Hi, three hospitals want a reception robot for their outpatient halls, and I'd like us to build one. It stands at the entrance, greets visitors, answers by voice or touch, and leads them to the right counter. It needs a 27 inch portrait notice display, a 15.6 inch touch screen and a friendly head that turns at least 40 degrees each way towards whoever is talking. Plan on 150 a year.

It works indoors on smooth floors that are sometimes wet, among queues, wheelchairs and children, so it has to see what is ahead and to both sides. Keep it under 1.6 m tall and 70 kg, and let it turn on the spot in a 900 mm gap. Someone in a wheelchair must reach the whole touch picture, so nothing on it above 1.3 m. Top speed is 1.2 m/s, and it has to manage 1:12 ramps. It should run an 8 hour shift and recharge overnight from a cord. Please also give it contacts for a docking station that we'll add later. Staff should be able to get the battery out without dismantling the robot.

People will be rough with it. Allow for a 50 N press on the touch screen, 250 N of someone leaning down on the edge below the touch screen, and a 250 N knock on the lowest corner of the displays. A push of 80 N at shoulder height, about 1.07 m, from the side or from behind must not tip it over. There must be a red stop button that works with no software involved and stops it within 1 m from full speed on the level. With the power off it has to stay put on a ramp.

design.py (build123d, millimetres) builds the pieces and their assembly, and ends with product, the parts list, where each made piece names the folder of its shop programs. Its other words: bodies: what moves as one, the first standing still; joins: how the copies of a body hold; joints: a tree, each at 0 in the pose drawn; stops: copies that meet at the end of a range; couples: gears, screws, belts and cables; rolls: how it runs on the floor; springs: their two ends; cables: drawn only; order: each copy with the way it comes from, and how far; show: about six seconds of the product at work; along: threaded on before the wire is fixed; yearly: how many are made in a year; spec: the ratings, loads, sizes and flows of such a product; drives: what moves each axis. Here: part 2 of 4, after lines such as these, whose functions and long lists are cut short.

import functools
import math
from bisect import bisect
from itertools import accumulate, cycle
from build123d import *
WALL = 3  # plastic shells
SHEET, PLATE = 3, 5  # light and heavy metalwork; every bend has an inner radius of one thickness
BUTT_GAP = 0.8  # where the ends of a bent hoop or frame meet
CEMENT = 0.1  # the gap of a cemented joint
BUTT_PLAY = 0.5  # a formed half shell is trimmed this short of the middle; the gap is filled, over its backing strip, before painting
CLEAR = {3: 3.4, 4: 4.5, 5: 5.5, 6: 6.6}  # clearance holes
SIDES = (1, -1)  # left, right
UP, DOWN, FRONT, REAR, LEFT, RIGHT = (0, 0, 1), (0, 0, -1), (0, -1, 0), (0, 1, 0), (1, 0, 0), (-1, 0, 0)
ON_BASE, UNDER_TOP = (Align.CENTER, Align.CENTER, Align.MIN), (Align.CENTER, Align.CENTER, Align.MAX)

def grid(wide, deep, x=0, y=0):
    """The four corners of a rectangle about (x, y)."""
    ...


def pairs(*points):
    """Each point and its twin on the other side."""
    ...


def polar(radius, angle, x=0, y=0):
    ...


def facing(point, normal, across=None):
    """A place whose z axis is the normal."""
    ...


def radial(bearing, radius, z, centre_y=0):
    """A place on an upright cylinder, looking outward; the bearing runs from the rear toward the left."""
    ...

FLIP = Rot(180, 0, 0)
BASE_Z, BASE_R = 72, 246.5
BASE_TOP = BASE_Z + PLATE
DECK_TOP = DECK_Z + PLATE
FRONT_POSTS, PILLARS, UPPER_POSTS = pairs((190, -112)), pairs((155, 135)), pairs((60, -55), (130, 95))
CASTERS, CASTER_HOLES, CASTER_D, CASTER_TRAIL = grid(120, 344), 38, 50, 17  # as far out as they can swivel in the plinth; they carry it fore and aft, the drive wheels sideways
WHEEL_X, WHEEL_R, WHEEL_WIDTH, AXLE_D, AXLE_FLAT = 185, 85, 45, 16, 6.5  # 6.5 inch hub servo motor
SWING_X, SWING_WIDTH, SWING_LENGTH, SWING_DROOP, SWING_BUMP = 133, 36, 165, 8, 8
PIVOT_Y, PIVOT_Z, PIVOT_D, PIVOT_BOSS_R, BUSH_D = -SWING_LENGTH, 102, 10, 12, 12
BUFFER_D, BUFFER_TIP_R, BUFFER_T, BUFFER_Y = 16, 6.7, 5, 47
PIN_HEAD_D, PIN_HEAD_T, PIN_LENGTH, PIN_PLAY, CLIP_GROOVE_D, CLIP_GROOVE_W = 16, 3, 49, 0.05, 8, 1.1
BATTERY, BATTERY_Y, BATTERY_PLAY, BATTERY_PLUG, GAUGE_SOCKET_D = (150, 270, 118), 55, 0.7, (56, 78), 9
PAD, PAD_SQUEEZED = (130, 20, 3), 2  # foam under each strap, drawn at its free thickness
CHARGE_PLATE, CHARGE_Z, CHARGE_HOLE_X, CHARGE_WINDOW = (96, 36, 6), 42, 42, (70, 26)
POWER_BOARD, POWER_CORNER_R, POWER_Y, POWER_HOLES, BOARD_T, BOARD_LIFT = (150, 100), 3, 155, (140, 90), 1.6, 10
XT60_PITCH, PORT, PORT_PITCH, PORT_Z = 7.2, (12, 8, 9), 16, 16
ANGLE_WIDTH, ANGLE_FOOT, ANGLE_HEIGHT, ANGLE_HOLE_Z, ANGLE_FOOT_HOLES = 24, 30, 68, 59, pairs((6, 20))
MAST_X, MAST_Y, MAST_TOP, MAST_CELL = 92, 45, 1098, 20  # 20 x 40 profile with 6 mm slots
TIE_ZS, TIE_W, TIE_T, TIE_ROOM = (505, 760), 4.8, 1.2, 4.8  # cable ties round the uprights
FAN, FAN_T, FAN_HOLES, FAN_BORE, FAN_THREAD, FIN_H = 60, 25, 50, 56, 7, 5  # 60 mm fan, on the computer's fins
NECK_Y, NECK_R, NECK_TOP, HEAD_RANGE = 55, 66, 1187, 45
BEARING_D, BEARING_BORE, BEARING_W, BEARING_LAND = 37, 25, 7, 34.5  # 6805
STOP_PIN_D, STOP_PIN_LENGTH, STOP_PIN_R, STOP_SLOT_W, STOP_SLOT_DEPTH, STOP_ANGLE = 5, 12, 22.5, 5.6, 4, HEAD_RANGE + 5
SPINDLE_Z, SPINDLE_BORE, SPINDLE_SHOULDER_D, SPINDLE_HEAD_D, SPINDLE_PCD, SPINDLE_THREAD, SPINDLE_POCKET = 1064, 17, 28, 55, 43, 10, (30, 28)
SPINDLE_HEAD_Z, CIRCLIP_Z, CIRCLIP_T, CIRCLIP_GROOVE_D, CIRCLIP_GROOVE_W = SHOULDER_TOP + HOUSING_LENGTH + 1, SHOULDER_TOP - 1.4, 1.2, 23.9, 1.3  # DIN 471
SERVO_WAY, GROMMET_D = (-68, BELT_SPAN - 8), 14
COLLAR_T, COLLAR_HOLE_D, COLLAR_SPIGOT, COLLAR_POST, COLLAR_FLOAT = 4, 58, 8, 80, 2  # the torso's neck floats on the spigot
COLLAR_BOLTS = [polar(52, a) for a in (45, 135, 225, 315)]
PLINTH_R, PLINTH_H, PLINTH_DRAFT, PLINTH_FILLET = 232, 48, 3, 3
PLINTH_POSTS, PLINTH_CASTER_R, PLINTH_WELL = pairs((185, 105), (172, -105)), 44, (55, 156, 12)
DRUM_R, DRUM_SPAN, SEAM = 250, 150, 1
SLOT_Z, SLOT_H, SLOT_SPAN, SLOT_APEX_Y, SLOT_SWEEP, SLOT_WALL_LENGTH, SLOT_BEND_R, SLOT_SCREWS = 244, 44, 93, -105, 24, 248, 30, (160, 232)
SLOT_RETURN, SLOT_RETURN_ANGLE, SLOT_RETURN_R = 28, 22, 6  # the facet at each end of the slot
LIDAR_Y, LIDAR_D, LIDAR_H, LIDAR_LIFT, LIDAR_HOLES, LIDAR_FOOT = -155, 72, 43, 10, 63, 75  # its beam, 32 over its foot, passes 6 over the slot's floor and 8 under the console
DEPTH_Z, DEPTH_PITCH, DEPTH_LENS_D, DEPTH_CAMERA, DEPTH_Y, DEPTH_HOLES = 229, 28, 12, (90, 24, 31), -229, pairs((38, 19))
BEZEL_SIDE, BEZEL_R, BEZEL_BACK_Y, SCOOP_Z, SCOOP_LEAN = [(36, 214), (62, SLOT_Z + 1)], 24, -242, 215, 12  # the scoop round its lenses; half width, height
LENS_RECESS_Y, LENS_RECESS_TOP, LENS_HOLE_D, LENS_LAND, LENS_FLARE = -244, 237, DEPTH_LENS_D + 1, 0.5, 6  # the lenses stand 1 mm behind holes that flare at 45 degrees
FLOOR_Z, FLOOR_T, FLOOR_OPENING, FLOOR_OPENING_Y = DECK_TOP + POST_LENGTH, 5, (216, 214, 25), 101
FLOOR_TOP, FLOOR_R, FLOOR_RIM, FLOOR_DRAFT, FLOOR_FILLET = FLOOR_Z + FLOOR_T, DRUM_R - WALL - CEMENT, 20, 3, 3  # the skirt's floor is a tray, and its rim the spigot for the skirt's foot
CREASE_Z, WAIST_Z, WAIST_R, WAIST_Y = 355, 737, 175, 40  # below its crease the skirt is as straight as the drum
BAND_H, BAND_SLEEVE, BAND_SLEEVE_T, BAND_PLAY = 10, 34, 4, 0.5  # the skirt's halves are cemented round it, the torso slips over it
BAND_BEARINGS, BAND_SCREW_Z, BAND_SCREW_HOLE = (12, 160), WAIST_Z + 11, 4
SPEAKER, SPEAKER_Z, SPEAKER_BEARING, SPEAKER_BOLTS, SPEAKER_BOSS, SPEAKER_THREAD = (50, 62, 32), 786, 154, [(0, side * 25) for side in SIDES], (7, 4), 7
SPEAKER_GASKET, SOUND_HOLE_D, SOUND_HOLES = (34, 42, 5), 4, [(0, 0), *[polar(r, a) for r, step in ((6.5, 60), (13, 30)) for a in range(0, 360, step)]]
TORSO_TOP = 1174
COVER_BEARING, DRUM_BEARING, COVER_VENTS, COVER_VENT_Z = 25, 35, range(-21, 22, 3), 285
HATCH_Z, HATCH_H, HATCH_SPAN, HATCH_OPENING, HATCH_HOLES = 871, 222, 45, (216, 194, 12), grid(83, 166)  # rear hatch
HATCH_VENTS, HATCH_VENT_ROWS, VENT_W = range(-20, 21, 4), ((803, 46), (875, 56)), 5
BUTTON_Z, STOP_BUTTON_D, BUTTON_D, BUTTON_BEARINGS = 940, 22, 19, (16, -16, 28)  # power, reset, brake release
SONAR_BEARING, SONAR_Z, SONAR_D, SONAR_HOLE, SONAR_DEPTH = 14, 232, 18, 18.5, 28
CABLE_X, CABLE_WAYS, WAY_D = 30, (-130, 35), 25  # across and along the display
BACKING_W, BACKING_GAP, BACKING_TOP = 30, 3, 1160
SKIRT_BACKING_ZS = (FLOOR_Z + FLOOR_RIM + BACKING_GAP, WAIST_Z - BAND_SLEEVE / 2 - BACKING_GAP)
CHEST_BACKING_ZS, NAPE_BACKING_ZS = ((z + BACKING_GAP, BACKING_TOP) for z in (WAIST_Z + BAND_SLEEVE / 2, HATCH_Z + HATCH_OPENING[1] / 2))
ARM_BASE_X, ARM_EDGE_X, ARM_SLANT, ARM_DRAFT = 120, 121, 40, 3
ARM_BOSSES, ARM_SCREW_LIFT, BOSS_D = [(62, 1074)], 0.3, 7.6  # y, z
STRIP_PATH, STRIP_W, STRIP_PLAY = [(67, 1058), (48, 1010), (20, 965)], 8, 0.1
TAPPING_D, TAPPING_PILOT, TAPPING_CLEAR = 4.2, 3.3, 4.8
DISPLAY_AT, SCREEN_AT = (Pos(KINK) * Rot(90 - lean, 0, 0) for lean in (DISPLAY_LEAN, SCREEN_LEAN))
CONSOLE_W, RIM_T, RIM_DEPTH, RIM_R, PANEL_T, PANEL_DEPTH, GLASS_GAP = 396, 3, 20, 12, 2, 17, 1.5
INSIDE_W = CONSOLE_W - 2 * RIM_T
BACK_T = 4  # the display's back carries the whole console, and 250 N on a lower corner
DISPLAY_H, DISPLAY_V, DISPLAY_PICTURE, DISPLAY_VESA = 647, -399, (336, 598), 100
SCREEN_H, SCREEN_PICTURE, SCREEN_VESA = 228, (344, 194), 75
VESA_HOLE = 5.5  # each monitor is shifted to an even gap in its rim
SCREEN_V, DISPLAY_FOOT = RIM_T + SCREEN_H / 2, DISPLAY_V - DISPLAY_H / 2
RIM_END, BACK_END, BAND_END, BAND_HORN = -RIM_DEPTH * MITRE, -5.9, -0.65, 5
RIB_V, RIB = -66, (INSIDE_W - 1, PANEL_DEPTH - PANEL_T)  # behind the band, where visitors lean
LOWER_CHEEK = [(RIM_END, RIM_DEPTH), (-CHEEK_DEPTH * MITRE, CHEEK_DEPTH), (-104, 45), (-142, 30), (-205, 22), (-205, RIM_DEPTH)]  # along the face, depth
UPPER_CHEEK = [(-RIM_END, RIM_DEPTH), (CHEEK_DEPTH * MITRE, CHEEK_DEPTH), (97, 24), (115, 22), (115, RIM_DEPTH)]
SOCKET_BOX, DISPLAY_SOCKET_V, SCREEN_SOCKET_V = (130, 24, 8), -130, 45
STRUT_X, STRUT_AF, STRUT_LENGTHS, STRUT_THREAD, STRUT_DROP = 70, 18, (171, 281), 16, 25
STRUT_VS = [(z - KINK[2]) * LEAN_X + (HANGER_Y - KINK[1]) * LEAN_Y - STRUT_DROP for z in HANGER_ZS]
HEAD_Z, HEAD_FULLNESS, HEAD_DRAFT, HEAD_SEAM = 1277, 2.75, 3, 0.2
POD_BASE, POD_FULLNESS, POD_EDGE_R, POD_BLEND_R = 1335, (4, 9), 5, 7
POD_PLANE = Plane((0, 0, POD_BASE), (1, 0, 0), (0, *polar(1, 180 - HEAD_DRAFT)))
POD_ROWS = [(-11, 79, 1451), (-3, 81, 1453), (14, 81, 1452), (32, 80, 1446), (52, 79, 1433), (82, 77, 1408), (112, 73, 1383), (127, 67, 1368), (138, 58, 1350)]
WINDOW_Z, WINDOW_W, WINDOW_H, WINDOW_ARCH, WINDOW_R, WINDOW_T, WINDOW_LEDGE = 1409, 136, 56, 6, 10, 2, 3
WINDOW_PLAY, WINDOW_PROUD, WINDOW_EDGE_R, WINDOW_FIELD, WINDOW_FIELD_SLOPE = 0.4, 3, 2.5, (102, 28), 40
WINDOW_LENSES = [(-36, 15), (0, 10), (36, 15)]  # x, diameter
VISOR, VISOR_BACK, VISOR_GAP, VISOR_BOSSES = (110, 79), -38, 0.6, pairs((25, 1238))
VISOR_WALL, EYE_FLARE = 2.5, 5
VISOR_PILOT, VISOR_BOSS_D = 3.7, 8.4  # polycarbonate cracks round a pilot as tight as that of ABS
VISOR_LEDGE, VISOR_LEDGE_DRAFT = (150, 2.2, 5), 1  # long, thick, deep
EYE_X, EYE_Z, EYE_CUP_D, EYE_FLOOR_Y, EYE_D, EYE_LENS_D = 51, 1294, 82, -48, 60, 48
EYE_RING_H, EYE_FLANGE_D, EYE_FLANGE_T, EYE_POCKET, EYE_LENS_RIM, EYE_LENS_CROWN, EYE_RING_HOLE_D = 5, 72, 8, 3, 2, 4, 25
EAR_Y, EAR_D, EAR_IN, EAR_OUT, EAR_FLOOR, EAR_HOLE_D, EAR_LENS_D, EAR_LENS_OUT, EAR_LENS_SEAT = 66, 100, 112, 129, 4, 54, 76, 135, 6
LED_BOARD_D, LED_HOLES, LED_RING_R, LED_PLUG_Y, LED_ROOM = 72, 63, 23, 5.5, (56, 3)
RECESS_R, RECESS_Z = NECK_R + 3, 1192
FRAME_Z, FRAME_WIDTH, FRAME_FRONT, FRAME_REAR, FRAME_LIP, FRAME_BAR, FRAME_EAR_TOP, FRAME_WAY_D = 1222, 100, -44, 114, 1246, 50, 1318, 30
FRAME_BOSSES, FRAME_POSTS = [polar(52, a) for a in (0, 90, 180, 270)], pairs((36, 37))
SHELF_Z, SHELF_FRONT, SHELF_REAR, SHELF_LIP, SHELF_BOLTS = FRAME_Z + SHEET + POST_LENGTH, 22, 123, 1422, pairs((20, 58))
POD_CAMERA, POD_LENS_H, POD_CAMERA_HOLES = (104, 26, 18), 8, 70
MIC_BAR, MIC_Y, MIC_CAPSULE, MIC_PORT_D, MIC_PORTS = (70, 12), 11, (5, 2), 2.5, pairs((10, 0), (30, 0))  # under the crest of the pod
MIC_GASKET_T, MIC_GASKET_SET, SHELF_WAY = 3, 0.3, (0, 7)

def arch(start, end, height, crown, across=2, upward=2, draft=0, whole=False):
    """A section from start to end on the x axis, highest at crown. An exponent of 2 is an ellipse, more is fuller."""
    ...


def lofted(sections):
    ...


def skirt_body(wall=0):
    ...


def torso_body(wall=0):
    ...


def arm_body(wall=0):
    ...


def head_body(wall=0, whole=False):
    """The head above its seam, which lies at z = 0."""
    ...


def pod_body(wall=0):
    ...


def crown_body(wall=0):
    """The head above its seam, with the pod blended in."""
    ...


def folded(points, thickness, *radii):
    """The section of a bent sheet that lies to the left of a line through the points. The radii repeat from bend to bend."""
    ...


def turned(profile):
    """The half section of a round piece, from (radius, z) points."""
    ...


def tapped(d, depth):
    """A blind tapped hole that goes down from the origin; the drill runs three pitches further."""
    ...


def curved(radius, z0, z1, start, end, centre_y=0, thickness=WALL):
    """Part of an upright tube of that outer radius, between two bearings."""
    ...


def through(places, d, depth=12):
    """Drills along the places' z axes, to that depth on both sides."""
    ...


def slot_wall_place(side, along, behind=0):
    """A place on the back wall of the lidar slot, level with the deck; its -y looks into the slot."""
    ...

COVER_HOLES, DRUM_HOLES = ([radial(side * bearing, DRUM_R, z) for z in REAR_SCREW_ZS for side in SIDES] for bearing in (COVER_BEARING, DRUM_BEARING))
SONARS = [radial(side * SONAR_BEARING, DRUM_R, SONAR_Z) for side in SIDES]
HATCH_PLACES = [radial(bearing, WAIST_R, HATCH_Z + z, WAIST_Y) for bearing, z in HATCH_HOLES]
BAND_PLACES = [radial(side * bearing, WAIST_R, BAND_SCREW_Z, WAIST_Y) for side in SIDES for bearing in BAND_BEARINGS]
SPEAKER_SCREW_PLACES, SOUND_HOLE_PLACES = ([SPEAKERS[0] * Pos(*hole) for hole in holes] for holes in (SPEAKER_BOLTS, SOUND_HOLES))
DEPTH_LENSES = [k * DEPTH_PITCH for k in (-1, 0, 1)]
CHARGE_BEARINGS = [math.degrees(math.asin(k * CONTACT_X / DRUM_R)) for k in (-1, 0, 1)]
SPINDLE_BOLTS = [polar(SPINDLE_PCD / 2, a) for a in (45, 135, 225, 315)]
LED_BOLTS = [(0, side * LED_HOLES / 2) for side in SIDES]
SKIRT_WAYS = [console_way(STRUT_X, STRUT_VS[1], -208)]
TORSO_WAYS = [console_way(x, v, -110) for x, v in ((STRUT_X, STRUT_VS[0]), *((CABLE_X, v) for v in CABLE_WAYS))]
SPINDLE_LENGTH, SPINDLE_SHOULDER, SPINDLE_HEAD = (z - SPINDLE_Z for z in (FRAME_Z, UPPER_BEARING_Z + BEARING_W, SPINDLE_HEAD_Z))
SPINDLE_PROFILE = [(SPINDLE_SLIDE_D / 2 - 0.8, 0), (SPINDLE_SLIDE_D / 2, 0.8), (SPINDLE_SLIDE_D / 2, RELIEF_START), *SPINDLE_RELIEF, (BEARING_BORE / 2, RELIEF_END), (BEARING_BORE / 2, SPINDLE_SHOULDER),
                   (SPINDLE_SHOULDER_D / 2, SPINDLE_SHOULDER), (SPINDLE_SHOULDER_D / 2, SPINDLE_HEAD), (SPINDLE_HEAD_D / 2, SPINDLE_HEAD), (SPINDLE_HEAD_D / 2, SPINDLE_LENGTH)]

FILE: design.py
SPINDLE_MOUTH = [(SPINDLE_POCKET[0] / 2 + 1, SPINDLE_LENGTH), (SPINDLE_POCKET[0] / 2, SPINDLE_LENGTH - 1), (SPINDLE_POCKET[0] / 2, SPINDLE_LENGTH - SPINDLE_POCKET[1]), (SPINDLE_BORE / 2, SPINDLE_LENGTH - SPINDLE_POCKET[1])]
SPINDLE_TAIL = [(SPINDLE_BORE / 2, 1), (SPINDLE_BORE / 2 + 1, 0)]  # the cables twist in it
STOP_PIN_SEAT, STOP_PIN_HOLE, STOP_PIN_POINT = STOP_PIN_LENGTH - STOP_SLOT_DEPTH, STOP_PIN_D - 0.03, 1.4


def make_neck_spindle():
    with BuildPart() as spindle:
        revolve(turned([*SPINDLE_PROFILE, *SPINDLE_MOUTH, *SPINDLE_TAIL]), Axis.Z)
        with BuildSketch(Plane.XY.offset(CIRCLIP_Z - SPINDLE_Z)):
            Circle(BEARING_BORE)
            Circle(CIRCLIP_GROOVE_D / 2, mode=Mode.SUBTRACT)
        extrude(amount=CIRCLIP_GROOVE_W, mode=Mode.SUBTRACT)
        with Locations(*[(x, y, SPINDLE_LENGTH) for x, y in SPINDLE_BOLTS]):
            add(tapped(4, SPINDLE_THREAD), mode=Mode.SUBTRACT)
        with Locations((0, -STOP_PIN_R, SPINDLE_HEAD)):
            Cylinder(STOP_PIN_HOLE / 2, STOP_PIN_SEAT + 1, align=ON_BASE, mode=Mode.SUBTRACT)
        with Locations((0, -STOP_PIN_R, SPINDLE_HEAD + STOP_PIN_SEAT + 1)):
            Cone(STOP_PIN_D / 2 - 0.1, 0, STOP_PIN_POINT, align=ON_BASE, mode=Mode.SUBTRACT)
    return spindle.part


COLLAR_H, COLLAR_SPIGOT_R = NECK_TOP - TORSO_TOP, NECK_R - WALL - 1
COLLAR_PROFILE = [(COLLAR_SPIGOT_R - 0.6, -COLLAR_SPIGOT), (COLLAR_SPIGOT_R, 0.6 - COLLAR_SPIGOT), (COLLAR_SPIGOT_R, 0), (NECK_R, 0), (NECK_R, COLLAR_H)]
COLLAR_BORE = [(COLLAR_HOLE_D / 2, COLLAR_H), (COLLAR_HOLE_D / 2, COLLAR_H - COLLAR_T), (COLLAR_SPIGOT_R - WALL, COLLAR_H - COLLAR_T), (COLLAR_SPIGOT_R - WALL, -COLLAR_SPIGOT)]


def make_neck_collar():
    with BuildPart() as collar:
        revolve(turned(COLLAR_PROFILE + COLLAR_BORE), Axis.Z)
        with Locations(*COLLAR_BOLTS):
            Hole(CLEAR[4] / 2)
    return collar.part


# ================================================================ drum, skirt, torso and arms
def tub(rim_r, height, draft, corner_r, wall, beyond):
    """What lies one wall inside a round tub that stands on z = 0, carried on beyond its rim."""
    radius = lambda z: rim_r - wall - (height - z) * math.tan(math.radians(draft))
    with BuildPart() as body:
        revolve(turned([(0, wall), (radius(wall), wall), (radius(height + beyond), height + beyond), (0, height + beyond)]), Axis.Z)
        fillet(body.edges().group_by(Axis.Z)[0], corner_r - wall)
    return body.part


def plinth_body(wall=0, beyond=0):
    return tub(PLINTH_R, PLINTH_H, PLINTH_DRAFT, PLINTH_FILLET + WALL, wall, beyond)


def plinth_openings():
    with BuildSketch() as openings:
        with Locations(*CASTERS):
            Circle(PLINTH_CASTER_R)
        with Locations(*pairs((WHEEL_X, 0))):
            RectangleRounded(*PLINTH_WELL)
    return openings.sketch


def make_plinth():
    with BuildPart() as plinth:
        add(plinth_body(0, -CEMENT))
        add(plinth_body(WALL, 1), mode=Mode.SUBTRACT)
        extrude(plinth_openings(), WALL + PLINTH_FILLET, dir=UP, mode=Mode.SUBTRACT)
        with Locations(*PLINTH_POSTS):
            Hole(CLEAR[4] / 2)
    return plinth.part


def bezel_outline(spread, inset=0):
    """The notch for the camera's bezel; spread says where each half width comes to lie."""
    side = [(spread(x) - 1.5 * inset, z + inset) for x, z in BEZEL_SIDE]
    with BuildSketch() as outline:
        Polygon(*side, *[(-x, z) for x, z in side[::-1]], align=None)
        fillet(outline.vertices().group_by(Axis.Y)[0], BEZEL_R)
    return outline.sketch


def bezel_room(inset=0):
    """The notch runs square through the drum's wall."""
    return lofted([Plane.XZ.offset(depth) * bezel_outline(lambda x: x * depth / DRUM_R, inset) for depth in (DRUM_R - 15, DRUM_R + 1)])


def make_drum_front():
    with BuildPart() as drum:
        add(curved(DRUM_R, BASE_Z, FLOOR_Z - SEAM, 180 - DRUM_SPAN, 180 + DRUM_SPAN))
        add(curved(DRUM_R + 1, SLOT_Z, SLOT_Z + SLOT_H, 180 - SLOT_SPAN, 180 + SLOT_SPAN, thickness=WALL + 2), mode=Mode.SUBTRACT)
        add([bezel_room(), *through(DRUM_HOLES, CLEAR[4])], mode=Mode.SUBTRACT)
    return drum.part


def make_camera_bezel():
    """The scoop round the depth camera's lenses."""
    # a piece of its own, bonded in and filled flush, as the drum is a rolled strip
    with BuildPart() as bezel:
        with BuildSketch(Plane.XY.offset(DECK_TOP)):
            Circle(DRUM_R - WALL / 2)
            split(bisect_by=Plane.XZ.offset(-BEZEL_BACK_Y), keep=Keep.TOP)
        extrude(amount=SLOT_Z - DECK_TOP)
        with Locations((0, LENS_RECESS_Y, LENS_RECESS_TOP)):
            Box(DRUM_R, WALL, SLOT_H, align=(Align.CENTER, Align.MIN, Align.MAX), mode=Mode.SUBTRACT)
        add(curved(DRUM_R, DECK_TOP, SLOT_Z, 90, 270))
        add(bezel_room(CEMENT), mode=Mode.INTERSECT)
        split(bisect_by=Plane((0, -DRUM_R, SCOOP_Z), z_dir=(0, *polar(1, -SCOOP_LEAN))), keep=Keep.TOP)
        with Locations(*[facing((x, LENS_RECESS_Y - LENS_LAND, DEPTH_Z), FRONT) for x in DEPTH_LENSES]):
            Hole(LENS_HOLE_D / 2)
            Cone(LENS_HOLE_D / 2, LENS_HOLE_D / 2 + LENS_FLARE, LENS_FLARE, align=ON_BASE, mode=Mode.SUBTRACT)
    return bezel.part


COVER_SPAN, COVER_TOP, COVER_VENT_H, CHARGE_HOLE_D = 180 - DRUM_SPAN - 0.1, FLOOR_Z - 0.3, 50, 21


def make_drum_cover():
    """The rear of the drum, and the door to battery and fuses."""
    with BuildPart() as cover:
        add(curved(DRUM_R, BASE_Z, COVER_TOP, -COVER_SPAN, COVER_SPAN))
        add([*through(COVER_HOLES, CLEAR[4]), *through(SONARS, SONAR_HOLE)], mode=Mode.SUBTRACT)
        add(through([radial(bearing, DRUM_R, BASE_TOP + CHARGE_Z) for bearing in CHARGE_BEARINGS], CHARGE_HOLE_D), mode=Mode.SUBTRACT)
        with BuildSketch(*[radial(bearing, DRUM_R, COVER_VENT_Z) for bearing in COVER_VENTS]):
            SlotOverall(COVER_VENT_H, VENT_W, rotation=90)
        extrude(amount=2 * WALL, both=True, mode=Mode.SUBTRACT)
    return cover.part


def slot_line(behind=0, end=SLOT_RETURN):
    """The corners of the slot's back wall from right to left, that far behind its face."""
    apex = (0, SLOT_APEX_Y + behind / polar(1, SLOT_SWEEP)[0])
    kink = polar(SLOT_WALL_LENGTH - behind * (math.tan(math.radians(SLOT_SWEEP)) + math.tan(math.radians(SLOT_RETURN_ANGLE / 2))), SLOT_SWEEP, *apex)
    left = [kink, polar(end, SLOT_SWEEP + SLOT_RETURN_ANGLE, *kink)]
    return [*[(-x, y) for x, y in left[::-1]], apex, *left]


def slot_plate_outline():
    corners = slot_line(WALL, DRUM_R)
    apex, x = corners[2], corners[-1][0]
    with BuildSketch() as outline:
        Polygon(*corners[::-1], (-x, -2 * DRUM_R), (x, -2 * DRUM_R), align=None)
        fillet(outline.vertices().sort_by_distance(apex)[0], SLOT_BEND_R)
        Circle(DRUM_R - WALL - CEMENT / 2, mode=Mode.INTERSECT)
    return outline.sketch


def make_slot_floor():
    """The lidar lifts out through it, foot and all, and leaves sideways by the slot."""
    with BuildPart() as floor:
        with BuildSketch():
            add(slot_plate_outline())
            split(bisect_by=Plane.XZ.offset(-BEZEL_BACK_Y - CEMENT / 2), keep=Keep.BOTTOM)
            with Locations((0, LIDAR_Y)):
                RectangleRounded(LIDAR_FOOT + 3, LIDAR_FOOT + 3, 7.5, mode=Mode.SUBTRACT)
        extrude(amount=WALL, dir=UP)
    return floor.part


def make_slot_roof():
    with BuildPart() as roof:
        extrude(slot_plate_outline(), WALL, dir=UP)
    return roof.part


SLOT_SCREW_PLACES = [slot_wall_place(side, along) * facing((0, 0, ANGLE_HOLE_Z), FRONT) for side in SIDES for along in SLOT_SCREWS]


def make_slot_wall():
    with BuildPart() as wall:
        with BuildSketch(Plane.XY.offset(SLOT_Z)):
            add(folded(slot_line(), WALL, SLOT_RETURN_R, SLOT_BEND_R))
        extrude(amount=SLOT_H)
        add(through(SLOT_SCREW_PLACES, CLEAR[4]), mode=Mode.SUBTRACT)
    return wall.part


def floor_body(wall=0, beyond=0):
    return tub(FLOOR_R, FLOOR_RIM, FLOOR_DRAFT, FLOOR_FILLET + FLOOR_T, wall, beyond)


def floor_opening():
    with BuildSketch() as opening:
        with Locations((0, FLOOR_OPENING_Y)):
            RectangleRounded(*FLOOR_OPENING)
    return opening.sketch


def make_skirt_floor():
    with BuildPart() as floor:
        add(floor_body())
        add(floor_body(FLOOR_T, 1), mode=Mode.SUBTRACT)
        extrude(floor_opening(), FLOOR_T + FLOOR_FILLET, dir=UP, mode=Mode.SUBTRACT)
        with Locations(*UPPER_POSTS):
            Hole(CLEAR[6] / 2)
    return floor.part


@functools.cache
def make_left_skirt():
    with BuildPart() as skirt:
        add(skirt_body())
        add(skirt_body(WALL), mode=Mode.SUBTRACT)
        split(bisect_by=Plane.YZ.offset(BUTT_PLAY), keep=Keep.TOP)
        split(bisect_by=Plane.XY.offset(FLOOR_Z), keep=Keep.TOP)
        split(bisect_by=Plane.XY.offset(WAIST_Z - BAND_H / 2 - CEMENT), keep=Keep.BOTTOM)
        add(through(SKIRT_WAYS, WAY_D, 30), mode=Mode.SUBTRACT)
    return skirt.part


def mirrored(piece):
    with BuildPart() as twin:
        mirror(piece, Plane.YZ)
    return twin.part


def make_right_skirt():
    return mirrored(make_left_skirt())


BAND_IN, BAND_UPPER_R = WAIST_R - WALL - CEMENT, WAIST_R - WALL - BAND_PLAY
BAND_PROFILE = [(r, way * z) for way, seat in ((1, BAND_UPPER_R), (-1, BAND_IN))
                for r, z in [(BAND_IN - BAND_SLEEVE_T, BAND_SLEEVE / 2), (seat - 1.5, BAND_SLEEVE / 2), (seat, BAND_SLEEVE / 2 - 3), (seat, BAND_H / 2), (WAIST_R, BAND_H / 2)][::way]]
BAND_THREADS = [radial(side * bearing, BAND_UPPER_R, BAND_SCREW_Z - WAIST_Z) for side in SIDES for bearing in BAND_BEARINGS]


def make_waist_band():
    """A polished T section: its rib shows between skirt and torso, its sleeve joins them."""
    with BuildPart() as band:
        revolve(turned(BAND_PROFILE), Axis.Z)
        Box(BUTT_GAP, 2 * WAIST_R, 2 * BAND_SLEEVE, align=(Align.CENTER, Align.MAX, Align.CENTER), mode=Mode.SUBTRACT)
        add(through(BAND_THREADS, 3, BAND_SLEEVE_T + 1), mode=Mode.SUBTRACT)
    return band.part


def arm_seats():
    """Where the arm's screw meets the inside of the left torso shell."""
    return [facing(max((point for point, _ in torso_body(WALL).find_intersection_points(Axis((0, y, z), LEFT))), key=lambda p: p.X), RIGHT) for y, z in ARM_BOSSES]


@functools.cache
def make_left_torso():
    with BuildPart() as torso:
        add(torso_body())
        split(bisect_by=Plane.YZ.offset(BUTT_PLAY), keep=Keep.TOP)
        split(bisect_by=Plane.XY.offset(TORSO_TOP - COLLAR_FLOAT), keep=Keep.BOTTOM)
        split(bisect_by=Plane.XY.offset(WAIST_Z + BAND_H / 2 + CEMENT), keep=Keep.TOP)
        add(torso_body(WALL), mode=Mode.SUBTRACT)
        with BuildSketch(radial(0, WAIST_R, HATCH_Z, WAIST_Y)):
            RectangleRounded(*HATCH_OPENING)
        extrude(amount=50, both=True, mode=Mode.SUBTRACT)
        add([*through(TORSO_WAYS, WAY_D, 40), *through(HATCH_PLACES[:2], 4), *through(BAND_PLACES[:2], BAND_SCREW_HOLE), *through(arm_seats(), TAPPING_CLEAR)], mode=Mode.SUBTRACT)
        add([*through(SPEAKER_SCREW_PLACES, CLEAR[3]), *through(SOUND_HOLE_PLACES, SOUND_HOLE_D)], mode=Mode.SUBTRACT)
    return torso.part


def make_right_torso():
    return mirrored(make_left_torso())


def backing(body, way, low, high):
    """The strip behind a body's front or rear seam."""
    with BuildPart() as strip:
        add(body(WALL + CEMENT))
        with BuildSketch(Plane.XZ.offset(-WAIST_Y)):
            with Locations((0, low)):
                Rectangle(BACKING_W, high - low, align=(Align.CENTER, Align.MIN))
        extrude(amount=2 * DRUM_R, dir=way, mode=Mode.INTERSECT)
        add(body(2 * WALL + CEMENT), mode=Mode.SUBTRACT)
        mirror(about=Plane.YZ)
    return strip.part


def make_front_backing():
    return backing(skirt_body, FRONT, *SKIRT_BACKING_ZS)


def make_rear_backing():
    return backing(skirt_body, REAR, *SKIRT_BACKING_ZS)


def make_chest_backing():
    return backing(torso_body, FRONT, *CHEST_BACKING_ZS)


def make_nape_backing():
    return backing(torso_body, REAR, *NAPE_BACKING_ZS)


HATCH_R, STOP_BUTTON_HOLE, BUTTON_HOLE = WAIST_R + WALL + 0.05, STOP_BUTTON_D + 0.5, BUTTON_D + 0.5
STOP_BUTTON_AT, POWER_BUTTON_AT, *PUSH_BUTTONS = (radial(bearing, HATCH_R, BUTTON_Z, WAIST_Y) for bearing in (0, *BUTTON_BEARINGS))


def make_hatch():
    with BuildPart() as hatch:
        add(curved(HATCH_R, HATCH_Z - HATCH_H / 2, HATCH_Z + HATCH_H / 2, -HATCH_SPAN, HATCH_SPAN, WAIST_Y))
        add([*through(HATCH_PLACES, CLEAR[3]), *through([STOP_BUTTON_AT], STOP_BUTTON_HOLE), *through([POWER_BUTTON_AT, *PUSH_BUTTONS], BUTTON_HOLE)], mode=Mode.SUBTRACT)
        for z, length in HATCH_VENT_ROWS:
            with BuildSketch(*[radial(bearing, HATCH_R, z, WAIST_Y) for bearing in HATCH_VENTS]):
                SlotOverall(length, VENT_W, rotation=90)
            extrude(amount=2 * WALL, both=True, mode=Mode.SUBTRACT)
    return hatch.part


HAND_X = CONSOLE_W / 2 + 1.5


def console_room():
    """The room that the console's cheek takes from the forearm, with draft."""
    corners = [DISPLAY_AT * Pos(0, v, -depth) for v, depth in ((-200, -80), (-200, 20), LOWER_CHEEK[2], LOWER_CHEEK[1])] + [SCREEN_AT * Pos(0, v, -depth) for v, depth in (UPPER_CHEEK[2], (97, -160))]
    sections = []
    for x, clear in ((HAND_X, 2), (ARM_BASE_X - 20, 9)):
        sections.append(Face(Wire.make_polygon([(x, corner.position.Y + clear, corner.position.Z) for corner in corners])))
    return lofted(sections)


def strip_room(play=0):
    """The slot for the arm's dark strip."""
    with BuildPart() as room:
        with BuildSketch(Plane.YZ.offset(215)):
            SlotArc(Edge.make_three_point_arc(*STRIP_PATH), STRIP_W - 2 * play)
        extrude(amount=30)
    return room.part


def boss(length, pilot=TAPPING_PILOT, d=BOSS_D):
    """A boss for a tapping screw, cored down to the wall, with its mouth at the origin and its root up z."""
    with BuildPart() as pillar:
        revolve(turned([(pilot / 2, 0), (d / 2, 0), (d / 2 + length / 100, length), (pilot / 2 - length / 108, length)]), Axis.Z)
    return pillar.part


@functools.cache
def arm_room():
    """The inside of the left arm, less its bosses."""
    with BuildPart() as room:
        add(arm_body(WALL))
        for seat in arm_seats():
            with Locations(seat * FLIP):
                add(boss(45), mode=Mode.SUBTRACT)
    return room.part


@functools.cache
def make_left_arm():
    with BuildPart() as arm:
        add(arm_body())
        split(bisect_by=Plane.YZ.offset(ARM_EDGE_X), keep=Keep.TOP)
        for cut in (arm_room(), torso_body(-CEMENT), console_room(), strip_room()):
            add(cut, mode=Mode.SUBTRACT)
    return arm.part


def make_right_arm():
    return mirrored(make_left_arm())


@functools.cache
def make_left_strip():
    with BuildPart() as strip:
        add(strip_room(STRIP_PLAY))
        add(arm_body(), mode=Mode.INTERSECT)
        add(arm_body(WALL), mode=Mode.SUBTRACT)
    return strip.part


def make_right_strip():
    return mirrored(make_left_strip())


# ================================================================ console: x across, y up the face, z out of it
def make_display_rim():
    with BuildPart() as rim:
        with BuildSketch():
            add(folded([(-CONSOLE_W / 2, RIM_END), (-CONSOLE_W / 2, DISPLAY_FOOT - RIM_T), (CONSOLE_W / 2, DISPLAY_FOOT - RIM_T), (CONSOLE_W / 2, RIM_END)], RIM_T, RIM_R - RIM_T))
        extrude(amount=-RIM_DEPTH)
    return rim.part


def make_screen_rim():
    with BuildPart() as rim:
        with BuildSketch():
            RectangleRounded(CONSOLE_W, SCREEN_H + 2 * RIM_T, RIM_R)
            RectangleRounded(INSIDE_W, SCREEN_H, RIM_R - RIM_T, mode=Mode.SUBTRACT)
            Rectangle(BUTT_GAP, SCREEN_H, align=(Align.CENTER, Align.MAX), mode=Mode.SUBTRACT)
        extrude(amount=-RIM_DEPTH)
    return rim.part


STUDS = pairs(*[(STRUT_X, v) for v in STRUT_VS])


def make_display_back():
    with BuildPart() as back:
        with BuildSketch() as outline:
            with Locations((0, DISPLAY_FOOT)):
                Rectangle(INSIDE_W, BACK_END - DISPLAY_FOOT, align=(Align.CENTER, Align.MIN))
            fillet(outline.vertices().group_by(Axis.Y)[0], RIM_R - RIM_T)
            with Locations((0, DISPLAY_SOCKET_V)):
                RectangleRounded(SOCKET_BOX[0] + 4, SOCKET_BOX[1] + 4, 3, mode=Mode.SUBTRACT)
        extrude(amount=BACK_T)
        for d, points in ((6, STUDS), (VESA_HOLE, grid(DISPLAY_VESA, DISPLAY_VESA, 0, DISPLAY_V))):  # VESA 100
            with Locations(*points):
                Hole(d / 2)
    return back.part


def make_screen_back():
    with BuildPart() as back:
        with BuildSketch():
            RectangleRounded(INSIDE_W, SCREEN_H, RIM_R - RIM_T)
            with Locations((0, SCREEN_SOCKET_V - SCREEN_V)):
                RectangleRounded(SOCKET_BOX[0] + 4, SOCKET_BOX[1] + 4, 3, mode=Mode.SUBTRACT)
        extrude(amount=PANEL_T)
        with Locations(*grid(SCREEN_VESA, SCREEN_VESA)):  # VESA 75
            Hole(VESA_HOLE / 2)
    return back.part

def make_console_band():
    with BuildPart() as band:
        with BuildSketch():
            with Locations((0, BAND_END)):
                Rectangle(INSIDE_W, BAND_END - DISPLAY_V - DISPLAY_H / 2 + BAND_HORN, align=(Align.CENTER, Align.MAX))
            with Locations((0, DISPLAY_V)):
                RectangleRounded(INSIDE_W, DISPLAY_H, RIM_R - RIM_T, mode=Mode.SUBTRACT)
        extrude(amount=PANEL_T)
    return band.part


def make_band_rib():
    with BuildPart() as rib:
        with BuildSketch():
            Rectangle(*RIB)
        extrude(amount=PANEL_T)
    return rib.part


def cheek(outline):
    with BuildPart() as plate:
        with BuildSketch():
            Polygon(*outline, align=None)
        extrude(amount=PANEL_T, dir=UP)
    return plate.part


def make_lower_cheek():
    return cheek(LOWER_CHEEK)


def make_upper_cheek():
    return cheek(UPPER_CHEEK)


# ================================================================ head: the shells lie about their seam, z = 0
def visor_room(gap=0):
    with BuildPart() as room:
        extrude(Plane.XZ.offset(20) * arch(-VISOR[0] - gap, VISOR[0] + gap, VISOR[1] + gap, 0, HEAD_FULLNESS, HEAD_FULLNESS, HEAD_DRAFT, True), 60, dir=FRONT)
    return room.part


@functools.cache
def visor_ledge():
    """The rib in each shell on which the visor's rim lies, at the brow and at the chin."""
    with BuildPart() as rib:
        with BuildSketch(Plane((0, VISOR_BACK, VISOR[1] + WALL))):
            Rectangle(*VISOR_LEDGE[:2], align=(Align.CENTER, Align.MIN))
        extrude(amount=-VISOR[1] / 2, taper=VISOR_LEDGE_DRAFT)
        add(visor_room(-VISOR_LEDGE[2]), mode=Mode.SUBTRACT)
    return rib.part


def head_openings():
    """The room for the visor and both ears."""
    return [visor_room(VISOR_GAP) - visor_ledge(), *through([facing((side * EAR_OUT, EAR_Y, 0), LEFT) for side in SIDES], EAR_D + 0.4, 22)]


def window_outline(inset=0):
    x, z = WINDOW_W / 2 - inset, WINDOW_H / 2 - inset
    with BuildSketch() as outline:
        with BuildLine():
            for y in (-z, z):
                ThreePointArc((-x, y), (0, y + WINDOW_ARCH), (x, y))
            for side in SIDES:
                Line((side * x, -z), (side * x, z))
        make_face()
        fillet(outline.vertices(), WINDOW_R - inset)
    return outline.sketch


WINDOW_AT = Location(POD_PLANE.offset(-POD_ROWS[0][0])) * Pos(0, WINDOW_Z - POD_BASE)


def window_room(beyond=1):
    """The pod's window and its rebate, drawn out to the front."""
    face = Plane(Pos(0, 0, -HEAD_Z) * WINDOW_AT)
    with BuildPart() as room:
        extrude(face.offset(-WINDOW_T) * window_outline(-WINDOW_PLAY), WINDOW_T + beyond, dir=FRONT)
        extrude(face.offset(-WALL - 1) * window_outline(WINDOW_LEDGE), WALL, dir=FRONT)
    return room.part


SHELF_TOP = SHELF_Z + SHEET
CROWN_SEAT = SHELF_TOP + WALL - HEAD_Z


def crown_pockets():
    """The wells of the two screws that hold the upper shell."""
    with BuildPart() as pockets:
        with Locations(*[(x, NECK_Y + y, CROWN_SEAT) for x, y in SHELF_BOLTS]):
            Cone(3.6, 4.6, 60, align=ON_BASE)
            Cylinder(CLEAR[3] / 2, WALL, align=UNDER_TOP)
    return pockets.part


@functools.cache
def mic_seat():
    """The underside of the pod's roof, where the microphones lie against their ports."""
    return facing(*max(pod_body(WALL).find_intersection_points(Axis((0, MIC_Y, 0), UP)), key=lambda hit: hit[0].Z), LEFT)


def mic_ports():
    return through([Pos((mic_seat() * Pos(*port)).position) for port in MIC_PORTS], MIC_PORT_D, 10)


@functools.cache
def upper_room():
    with BuildPart() as room:
        add(crown_body(WALL))
        add(visor_ledge(), mode=Mode.SUBTRACT)
        with Locations(*[(x, NECK_Y + y, CROWN_SEAT - WALL) for x, y in SHELF_BOLTS]):
            Cone(5.5, 6.6, 60, align=ON_BASE, mode=Mode.SUBTRACT)
    return room.part


@functools.cache
def upper_body():
    with BuildPart() as body:
        add(crown_body())
        add(crown_pockets(), mode=Mode.SUBTRACT)
    return body.part


def make_upper_head():
    with BuildPart() as shell:
        add(upper_body())
        add(upper_room(), mode=Mode.SUBTRACT)
        add([*head_openings(), window_room(), *mic_ports()], mode=Mode.SUBTRACT)
    return shell.part


RECESS_DEPTH, FRAME_DEPTH = HEAD_Z - HEAD_SEAM - RECESS_Z, HEAD_Z - HEAD_SEAM - FRAME_Z


@functools.cache
def lower_body():
    """The lower shell lies upside down: its recess for the neck looks up."""
    with BuildPart() as body:
        add(head_body())
        with Locations((0, NECK_Y, RECESS_DEPTH)):
            Cone(RECESS_R, RECESS_R + 1, 25, align=ON_BASE, mode=Mode.SUBTRACT)
            Cylinder(COLLAR_HOLE_D / 2, WALL, align=UNDER_TOP, mode=Mode.SUBTRACT)
    return body.part


@functools.cache
def lower_room():
    with BuildPart() as room:
        add(head_body(WALL))
        add(visor_ledge(), mode=Mode.SUBTRACT)
        with Locations((0, NECK_Y, RECESS_DEPTH - WALL)):
            Cone(RECESS_R + WALL, RECESS_R + WALL + 1, 25, align=ON_BASE, mode=Mode.SUBTRACT)
        with Locations(*[(x, NECK_Y + y, FRAME_DEPTH) for x, y in FRAME_BOSSES]):
            add(boss(RECESS_DEPTH - FRAME_DEPTH), mode=Mode.SUBTRACT)
    return room.part


def make_lower_head():
    with BuildPart() as shell:
        add(lower_body())
        add(lower_room(), mode=Mode.SUBTRACT)
        add(head_openings(), mode=Mode.SUBTRACT)
    return shell.part


EYES = [facing((side * EYE_X, EYE_FLOOR_Y, EYE_Z - HEAD_Z), FRONT, LEFT) for side in SIDES]


def eye_cups():
    """The hollows of the eye cups, with the holes in their floors."""
    with BuildPart() as cups:
        with Locations(*EYES):
            Cone(EYE_CUP_D / 2, EYE_CUP_D / 2 + EYE_FLARE, 25, align=ON_BASE)
            Cylinder(EYE_D / 2 + 0.1, VISOR_WALL, align=UNDER_TOP)
    return cups.part


@functools.cache
def visor_inside():
    with BuildPart() as room:
        add(head_body(VISOR_WALL, True))
        with Locations(*[eye * Pos(0, 0, -VISOR_WALL) for eye in EYES]):
            Cone(EYE_CUP_D / 2 + 2, EYE_CUP_D / 2 + 2 + EYE_FLARE, 25, align=ON_BASE, mode=Mode.SUBTRACT)
        with Locations(*[facing((x, FRAME_FRONT, z - HEAD_Z), FRONT) for x, z in VISOR_BOSSES]):
            add(boss(25, VISOR_PILOT, VISOR_BOSS_D), mode=Mode.SUBTRACT)
    return room.part


def make_visor():
    with BuildPart() as visor:
        add(head_body(0, True))
        split(bisect_by=Plane.XZ.offset(-VISOR_BACK), keep=Keep.TOP)
        add(visor_room(), mode=Mode.INTERSECT)
        add(visor_inside(), mode=Mode.SUBTRACT)
        add(eye_cups(), mode=Mode.SUBTRACT)
    return visor.part


def make_pod_window():
    """A black cushion with a rounded edge, and a sunk field round the lenses."""
    with BuildPart() as window:
        extrude(window_outline(), WINDOW_T + WINDOW_PROUD, dir=UP)
        fillet(window.edges().group_by(Axis.Z)[-1], WINDOW_EDGE_R)
        with BuildSketch(Plane((0, WINDOW_ARCH / 2, WINDOW_T + WINDOW_PROUD))):
            SlotOverall(*WINDOW_FIELD)
        extrude(amount=-WINDOW_PROUD, taper=WINDOW_FIELD_SLOPE, mode=Mode.SUBTRACT)
        for x, d in WINDOW_LENSES:
            with Locations((x, WINDOW_ARCH / 2)):
                Hole(d / 2)
    return window.part


EYE_RING_PROFILE = [(EYE_D / 2 - 0.6, EYE_RING_H), (EYE_D / 2, EYE_RING_H - 0.6), (EYE_D / 2, 0), (EYE_FLANGE_D / 2, 0), (EYE_FLANGE_D / 2, -EYE_FLANGE_T)]


def make_eye_ring():
    """A light guide: the LEDs lie in its back, the dark lens in its face."""
    with BuildPart() as ring:
        revolve(turned([(0, EYE_RING_H), *EYE_RING_PROFILE, (0, -EYE_FLANGE_T)]), Axis.Z)
        with Locations((0, 0, EYE_RING_H)):
            Cylinder(EYE_LENS_D / 2, EYE_POCKET, align=UNDER_TOP, mode=Mode.SUBTRACT)
        with Locations((0, 0, -EYE_FLANGE_T)):
            Cylinder(LED_ROOM[0] / 2, LED_ROOM[1], align=ON_BASE, mode=Mode.SUBTRACT)
        Hole(EYE_RING_HOLE_D / 2)
        with Locations(*LED_BOLTS):
            Hole(3 / 2)
    return ring.part


EYE_LENS_R = EYE_LENS_D / 2 - 0.05


def make_eye_lens():
    with BuildPart() as lens:
        with BuildSketch(Plane.XZ):
            with BuildLine():
                Polyline((0, EYE_LENS_RIM + EYE_LENS_CROWN), (0, 0), (EYE_LENS_R, 0), (EYE_LENS_R, EYE_LENS_RIM))
                TangentArc((0, EYE_LENS_RIM + EYE_LENS_CROWN), (EYE_LENS_R, EYE_LENS_RIM), tangent=(1, 0))
            make_face()
        revolve(axis=Axis.Z)
    return lens.part


EAR_H = EAR_OUT - EAR_IN
EAR_PROFILE = [(EAR_D / 2 - 3, EAR_H), (EAR_D / 2, EAR_H - 2), (EAR_D / 2, 0)]
EAR_BORE = [(EAR_LENS_D / 2, EAR_H), (EAR_LENS_D / 2, EAR_H - EAR_LENS_SEAT), (EAR_LENS_D / 2 - 1.5, EAR_H - EAR_LENS_SEAT), (EAR_LENS_D / 2 - 1.5, EAR_FLOOR), (EAR_HOLE_D / 2, EAR_FLOOR), (EAR_HOLE_D / 2, 0)]


def make_ear_ring():
    with BuildPart() as ring:
        revolve(turned(EAR_PROFILE + EAR_BORE[::-1]), Axis.Z)
        with Locations(*LED_BOLTS):
            Hole(CLEAR[3] / 2)
    return ring.part


EAR_LENS_H, EAR_LENS_R, EAR_LENS_FILLET = EAR_LENS_OUT - EAR_OUT + EAR_LENS_SEAT, EAR_LENS_D / 2 - 0.05, 4


def make_ear_lens():
    with BuildPart() as lens:
        Cylinder(EAR_LENS_R, EAR_LENS_H, align=ON_BASE)
        fillet(lens.edges().group_by(Axis.Z)[-1], EAR_LENS_FILLET)
    return lens.part


def make_led_board():
    with BuildPart() as board:
        Cylinder(LED_BOARD_D / 2, BOARD_T, align=ON_BASE)
        with Locations(*LED_BOLTS):
            Hole(3.2 / 2)
    return board.part


FRAME_EARS = [facing((side * EAR_IN, EAR_Y - NECK_Y, HEAD_Z - FRAME_Z), (side, 0, 0), (0, side, 0)) for side in SIDES]
FRAME_LIP_HOLES = [facing((x, FRAME_FRONT - NECK_Y, z - FRAME_Z), FRONT) for x, z in VISOR_BOSSES]


def make_head_frame():
    """A cross on the spindle: its arms carry the ears, its lip the visor. The origin lies on the neck's axis."""
    with BuildPart() as frame:
        with BuildSketch(Plane.YZ):
            add(folded([(FRAME_FRONT - NECK_Y, FRAME_LIP - FRAME_Z), (FRAME_FRONT - NECK_Y, 0), (FRAME_REAR - NECK_Y, 0)], SHEET))
        extrude(amount=FRAME_WIDTH / 2, both=True)
        with BuildSketch(Plane.XZ.offset(NECK_Y - EAR_Y)):
            add(folded([(-EAR_IN, FRAME_EAR_TOP - FRAME_Z), (-EAR_IN, 0), (EAR_IN, 0), (EAR_IN, FRAME_EAR_TOP - FRAME_Z)], SHEET))
        extrude(amount=FRAME_BAR / 2, both=True)
        for d, points in ((FRAME_WAY_D, [(0, 0)]), (CLEAR[4], SPINDLE_BOLTS), (TAPPING_CLEAR, FRAME_BOSSES), (CLEAR[6], FRAME_POSTS)):
            with Locations(*points):
                Hole(d / 2)
        ear_bolts = [ear * Pos(*hole) for ear in FRAME_EARS for hole in LED_BOLTS]
        add([*through(FRAME_EARS, FRAME_WAY_D, SHEET), *through(ear_bolts, 3, SHEET), *through(FRAME_LIP_HOLES, TAPPING_CLEAR, SHEET)], mode=Mode.SUBTRACT)
    return frame.part


CAMERA_Z = WINDOW_Z + WINDOW_ARCH / 2
SHELF_CAMERA = facing((0, SHELF_FRONT - NECK_Y, CAMERA_Z - SHELF_Z), FRONT, LEFT)


def make_head_shelf():
    with BuildPart() as shelf:
        with BuildSketch(Plane.YZ):
            add(folded([(SHELF_FRONT - NECK_Y, SHELF_LIP - SHELF_Z), (SHELF_FRONT - NECK_Y, 0), (SHELF_REAR - NECK_Y, 0)], SHEET))
        extrude(amount=FRAME_WIDTH / 2, both=True)
        for d, points in ((GROMMET_D, [SHELF_WAY]), (CLEAR[6], FRAME_POSTS), (3, SHELF_BOLTS)):
            with Locations(*points):
                Hole(d / 2)
        add([*through([SHELF_CAMERA * Pos(side * POD_CAMERA_HOLES / 2, 0) for side in SIDES], CLEAR[3], SHEET), *through([SHELF_CAMERA], 12, SHEET)], mode=Mode.SUBTRACT)
    return shelf.part


# ================================================================ standard parts
HEADS = {"ISO7380": {3: (5.7, 1.65, 2), 4: (7.6, 2.2, 2.5), 5: (9.5, 2.75, 3), 6: (10.5, 3.3, 4)}, "ISO4762": {4: (7, 4, 3), 5: (8.5, 5, 4), 6: (10, 6, 5)}, "TAPPING": {4.2: (8, 3.5, 3)}, "ISO4026": {4: (4, 0, 2)}}  # across, high, key


def hexagon(across_flats):
    return Face(Wire.make_polygon([polar(across_flats / math.sqrt(3), a) for a in range(0, 360, 60)]))


@functools.cache
def screw(standard, d, length):
    across, high, key = HEADS[standard][d]
    head = {"ISO7380": [(across / 2, 0.15 * high), (0.45 * across, 0.4 * high), (0.21 * across + 0.3, high)], "ISO4762": [(across / 2, 0.9 * high), (0.45 * across, high)],
            "TAPPING": [(across / 2, 0.58 * high), (0.34 * across, high)], "ISO4026": []}[standard]
    tip, point = (0.1 * d, 0.8 * d) if standard == "TAPPING" else (0.38 * d, 0.12 * d)
    with BuildPart() as body:
        revolve(turned([(0, -length), (tip, -length), (d / 2, point - length), (d / 2, 0), *([(across / 2, 0)] if head else []), *head, (0, high)]), Axis.Z)
        extrude(Pos(0, 0, high) * hexagon(key), 0.6 * (high or d), dir=DOWN, mode=Mode.SUBTRACT)
    return body.part


@functools.cache
def nut(d, across_flats, high):
    with BuildPart() as body:
        extrude(hexagon(across_flats), high, dir=UP)
        Hole(d / 2)
    return body.part


@functools.cache
def ring(bore, outside, high, start=0):
    with BuildPart() as body:
        revolve(turned([(bore / 2, start), (outside / 2, start), (outside / 2, start + high), (bore / 2, start + high)]), Axis.Z)
    return body.part


STANDOFF_STUD, STANDOFF_THREAD = 5, 7.5
WASHERS = {4: (4.3, 9, 0.8), 5: (5.3, 10, 1), 6: (6.4, 12, 1.6)}  # bore, across, thick
LARGE_WASHERS = {"Hanger": (5.3, 15, 1.2)}  # ISO 7093: they reach past the lips of the upright's slot, and their screws take 4 N m


@functools.cache
def standoff(d, length):
    with BuildPart() as body:
        extrude(hexagon({3: 5.5, 4: 7}[d]), length, dir=UP)
        Cylinder(d / 2, STANDOFF_STUD, align=UNDER_TOP)
        with Locations((0, 0, length)):
            Cylinder(d / 2, STANDOFF_THREAD, align=UNDER_TOP, mode=Mode.SUBTRACT)
    return body.part


def make_slot_nut():
    half = [(2.9, -0.5), (2.9, -1.8), (5.2, -1.8), (5.2, -3.3), (3.3, -5.2)]
    with BuildPart() as body:
        extrude(turned([*half, *[(-x, z) for x, z in half[::-1]]]), 5, both=True)
        Hole(5 / 2)
    return body.part


def make_pin(d, length):
    with BuildPart() as pin:
        Cylinder(d / 2, length, align=ON_BASE)
        chamfer(pin.edges().filter_by(GeomType.CIRCLE).group_by(Axis.Z)[-1], 0.4)
    return pin.part


def make_e_clip():
    with BuildPart() as clip:
        add(ring(CLIP_GROOVE_D, 16, 1))
        with Locations((0, 8)):
            Box(6.6, 16, 4, mode=Mode.SUBTRACT)
    return clip.part


def make_circlip():
    with BuildPart() as clip:
        with BuildSketch():
            Circle(29 / 2)
            with Locations(*pairs((3, 14.4))):
                Circle(2.1)
                Circle(1, mode=Mode.SUBTRACT)
            Circle(CIRCLIP_GROOVE_D / 2, mode=Mode.SUBTRACT)
            Rectangle(1.6, 20, align=(Align.CENTER, Align.MIN), mode=Mode.SUBTRACT)
        extrude(amount=CIRCLIP_T)
    return clip.part


def grommet(hole, thickness):
    r = hole / 2
    with BuildPart() as body:
        revolve(turned([(r - 3, -2), (r, -2), (r + 1, 0), (r, 0), (r, thickness), (r + 2, thickness), (r + 1, thickness + 2), (r - 3, thickness + 2)]), Axis.Z)
    return body.part


def make_battery_pad():
    with BuildPart() as pad:
        Box(*PAD, align=UNDER_TOP)
    return pad.part


def make_cable_tie():
    x, y = MAST_CELL / 2, MAST_CELL
    with BuildPart() as tie:
        with BuildSketch():
            loop = Polygon((-x, -y), (x, -y), (x + TIE_ROOM, -y / 2), (x + TIE_ROOM, y / 2), (x, y), (-x, y), align=None, mode=Mode.PRIVATE)
            offset(loop, TIE_T)
            with Locations((-x, 0)):
                Rectangle(6, 7, align=(Align.MAX, Align.CENTER))
            add(loop, mode=Mode.SUBTRACT)
        extrude(amount=TIE_W / 2, both=True)
    return tie.part


def make_buffer():
    with BuildPart() as foot:
        Cone(BUFFER_TIP_R, BUFFER_D / 2, BUFFER_T, align=UNDER_TOP)
    return foot.part


def make_bush():
    with BuildPart() as bush:
        revolve(turned([(PIVOT_D / 2, 1), (9, 1), (9, 0), (BUSH_D / 2 + 0.025, 0), (BUSH_D / 2 + 0.025, -11), (PIVOT_D / 2, -11)]), Axis.Z)
    return bush.part


AXLE_END, AXLE_SHOULDER = WHEEL_X - SWING_X + SWING_WIDTH / 2 + 4, WHEEL_X - SWING_X - SWING_WIDTH / 2
HUB_R = 67


def make_motor_stator():
    with BuildPart() as stator:
        revolve(turned([(4, -AXLE_END), (AXLE_D / 2, -AXLE_END), (AXLE_D / 2, -AXLE_SHOULDER), (11, -AXLE_SHOULDER), (11, -14), (55, -14), (55, 14), (AXLE_D / 2, 14), (AXLE_D / 2, 19), (0, 19), (0, -20), (4, -20)]), Axis.Z)
        with Locations((AXLE_FLAT, 0, -AXLE_SHOULDER)):
            Box(AXLE_D, AXLE_D, AXLE_END, align=(Align.MIN, Align.CENTER, Align.MAX), mode=Mode.SUBTRACT)
    return stator.part


def make_motor_rotor():
    with BuildPart() as rotor:
        revolve(turned([(11.05, -24), (22, -24), (26, -21), (HUB_R, -21), (HUB_R, 21), (26, 21), (22, 23), (0, 23), (0, 19.2), (8.05, 19.2), (8.05, 14.2), (55.5, 14.2), (55.5, -14.2), (11.05, -14.2)]), Axis.Z)
    return rotor.part


def make_tyre():
    with BuildPart() as tyre:
        add(ring(2 * HUB_R, 2 * WHEEL_R, WHEEL_WIDTH, -WHEEL_WIDTH / 2))
        fillet(tyre.edges().filter_by(GeomType.CIRCLE).group_by(SortBy.RADIUS)[-1], 10)
    return tyre.part


CASTER_PLATE_T, CASTER_CROWN_Z, CASTER_WIDTH = 2.5, 56, 18


def make_caster_plate():
    with BuildPart() as plate:
        with BuildSketch(Plane.XY.offset(BASE_Z)):
            RectangleRounded(CASTER_HOLES + 12, CASTER_HOLES + 12, 5)
            with Locations(*grid(CASTER_HOLES, CASTER_HOLES)):
                Circle(CLEAR[5] / 2, mode=Mode.SUBTRACT)
        extrude(amount=-CASTER_PLATE_T)
        revolve(turned([(0, BASE_Z - 1), (19, BASE_Z - 1), (19, CASTER_CROWN_Z + 6.1), (5, CASTER_CROWN_Z + 6.1), (5, CASTER_CROWN_Z - 0.1), (9, CASTER_CROWN_Z - 0.1), (9, CASTER_CROWN_Z - 2), (0, CASTER_CROWN_Z - 2)]), Axis.Z)
    return plate.part


CASTER_AXLE = facing((0, CASTER_TRAIL, CASTER_D / 2), LEFT)


def make_caster_fork():
    with BuildPart() as fork:
        add(ring(10.1, 38, 6, CASTER_CROWN_Z))
        with BuildSketch(Plane.YZ.offset(CASTER_WIDTH / 2 + 0.5), Plane.YZ.offset(-CASTER_WIDTH / 2 - 2.5)):
            Polygon((-14, CASTER_CROWN_Z), (CASTER_TRAIL - 5, 19), (CASTER_TRAIL + 7, 19), (CASTER_TRAIL + 7, 32), (14, CASTER_CROWN_Z), align=None)
        extrude(amount=2, dir=LEFT)
        add(through([CASTER_AXLE], 6, CASTER_WIDTH / 2 + 4))
    return fork.part


def make_caster_wheel():
    with BuildPart() as wheel:
        add(ring(6.1, CASTER_D, CASTER_WIDTH, -CASTER_WIDTH / 2))
        fillet(wheel.edges().filter_by(GeomType.CIRCLE).group_by(SortBy.RADIUS)[-1], 4)
    return wheel.part


def make_battery():
    with BuildPart() as pack:
        Box(*BATTERY, align=ON_BASE)
        fillet(pack.edges().filter_by(Axis.Y), 5)
        with Locations((BATTERY_PLUG[0], BATTERY[1] / 2, BATTERY_PLUG[1])):
            Box(9, 12, 17, mode=Mode.SUBTRACT)  # XT60 socket
        with Locations(facing((-BATTERY_PLUG[0], BATTERY[1] / 2, BATTERY_PLUG[1]), REAR)):
            Cylinder(GAUGE_SOCKET_D / 2, 12, mode=Mode.SUBTRACT)
    return pack.part


def flanged_box(size, holes, d, flange, fan=()):
    """A finned case on a flange with a row of sockets at each end, as drivers, converters and small computers come."""
    with BuildPart() as unit:
        with BuildSketch():
            RectangleRounded(*size[:2], 4)
            with Locations(*grid(*holes)):
                Circle(CLEAR[d] / 2, mode=Mode.SUBTRACT)
        extrude(amount=flange)
        Box(holes[0] - 14, size[1], size[2], align=ON_BASE)
        with Locations((0, 0, size[2])):
            with GridLocations(10, 0, round(holes[0] / 10) - 3, 1):
                Box(5, size[1], FIN_H, align=UNDER_TOP, mode=Mode.SUBTRACT)
        for x, y in fan:
            with Locations((x, y, size[2] - FIN_H)):
                Cylinder(3 / 2, FAN_THREAD, align=UNDER_TOP, mode=Mode.SUBTRACT)
        with Locations((0, 0, PORT_Z)):
            with GridLocations(PORT_PITCH, size[1], 2 * ((holes[0] - 12) // (2 * PORT_PITCH)), 2):
                Box(*PORT, mode=Mode.SUBTRACT)
    return unit.part


def make_lidar():
    with BuildPart() as lidar:
        with BuildSketch():
            RectangleRounded(LIDAR_FOOT, LIDAR_FOOT, 6)
            with Locations(*grid(LIDAR_HOLES, LIDAR_HOLES)):
                Circle(CLEAR[3] / 2, mode=Mode.SUBTRACT)
        extrude(amount=3)
        Cylinder(LIDAR_D / 2, LIDAR_H, align=ON_BASE)
        fillet(lidar.edges().group_by(Axis.Z)[-1], 3)
    return lidar.part


def make_depth_camera():
    with BuildPart() as camera:
        Box(*DEPTH_CAMERA, align=ON_BASE)
        fillet(camera.edges().filter_by(Axis.Y).group_by(Axis.Z)[-1], 6)
        with Locations((0, DEPTH_CAMERA[1] / 2)):
            Box(DEPTH_CAMERA[0], 13, 2, align=(Align.CENTER, Align.MIN, Align.MIN))
        add(through([facing((x, -DEPTH_CAMERA[1] / 2, DEPTH_Z - DECK_TOP), FRONT) for x in DEPTH_LENSES], DEPTH_LENS_D, 2))
        with Locations(*DEPTH_HOLES):
            Hole(CLEAR[3] / 2)
    return camera.part


CAMERA_THREADS = pairs((POD_CAMERA_HOLES / 2, 0))


def make_pod_camera():
    with BuildPart() as camera:
        with BuildSketch():
            RectangleRounded(*POD_CAMERA[:2], 8)
        extrude(amount=POD_CAMERA[2])
        for x, d in WINDOW_LENSES:
            with Locations((x, 0, POD_CAMERA[2])):
                Cylinder(d / 2 + 1.5, POD_LENS_H, align=ON_BASE)
        with Locations(*CAMERA_THREADS):
            Cylinder(3 / 2, 7, align=ON_BASE, mode=Mode.SUBTRACT)
    return camera.part


def make_microphone_bar():
    with BuildPart() as board:
        Box(*MIC_BAR, BOARD_T, align=ON_BASE)
        with Locations(*MIC_PORTS):
            Cylinder(MIC_CAPSULE[0] / 2, BOARD_T + MIC_CAPSULE[1], align=ON_BASE)
        Box(8, 8, 1.5, align=UNDER_TOP)
    return board.part


def make_microphone_gasket():
    with BuildPart() as gasket:
        Box(*MIC_BAR, MIC_GASKET_T, align=ON_BASE)
        with Locations(*MIC_PORTS):
            Hole(MIC_CAPSULE[0] / 2 + 0.1)
    return gasket.part


def make_speaker():
    """A closed box; its two threaded bosses end at z = 0."""
    face = -SPEAKER_BOSS[1]
    with BuildPart() as speaker:
        with BuildSketch(Plane.XY.offset(face)):
            RectangleRounded(*SPEAKER[:2], 5)
        extrude(amount=-SPEAKER[2])
        revolve(turned([(0, face), (SPEAKER_GASKET[0] / 2, face), (6, face - 7), (0, face - 5)]), Axis.Z, mode=Mode.SUBTRACT)
        with Locations(*SPEAKER_BOLTS):
            Cylinder(SPEAKER_BOSS[0] / 2, SPEAKER_BOSS[1], align=UNDER_TOP)
            Cylinder(3 / 2, SPEAKER_THREAD, align=UNDER_TOP, mode=Mode.SUBTRACT)
    return speaker.part
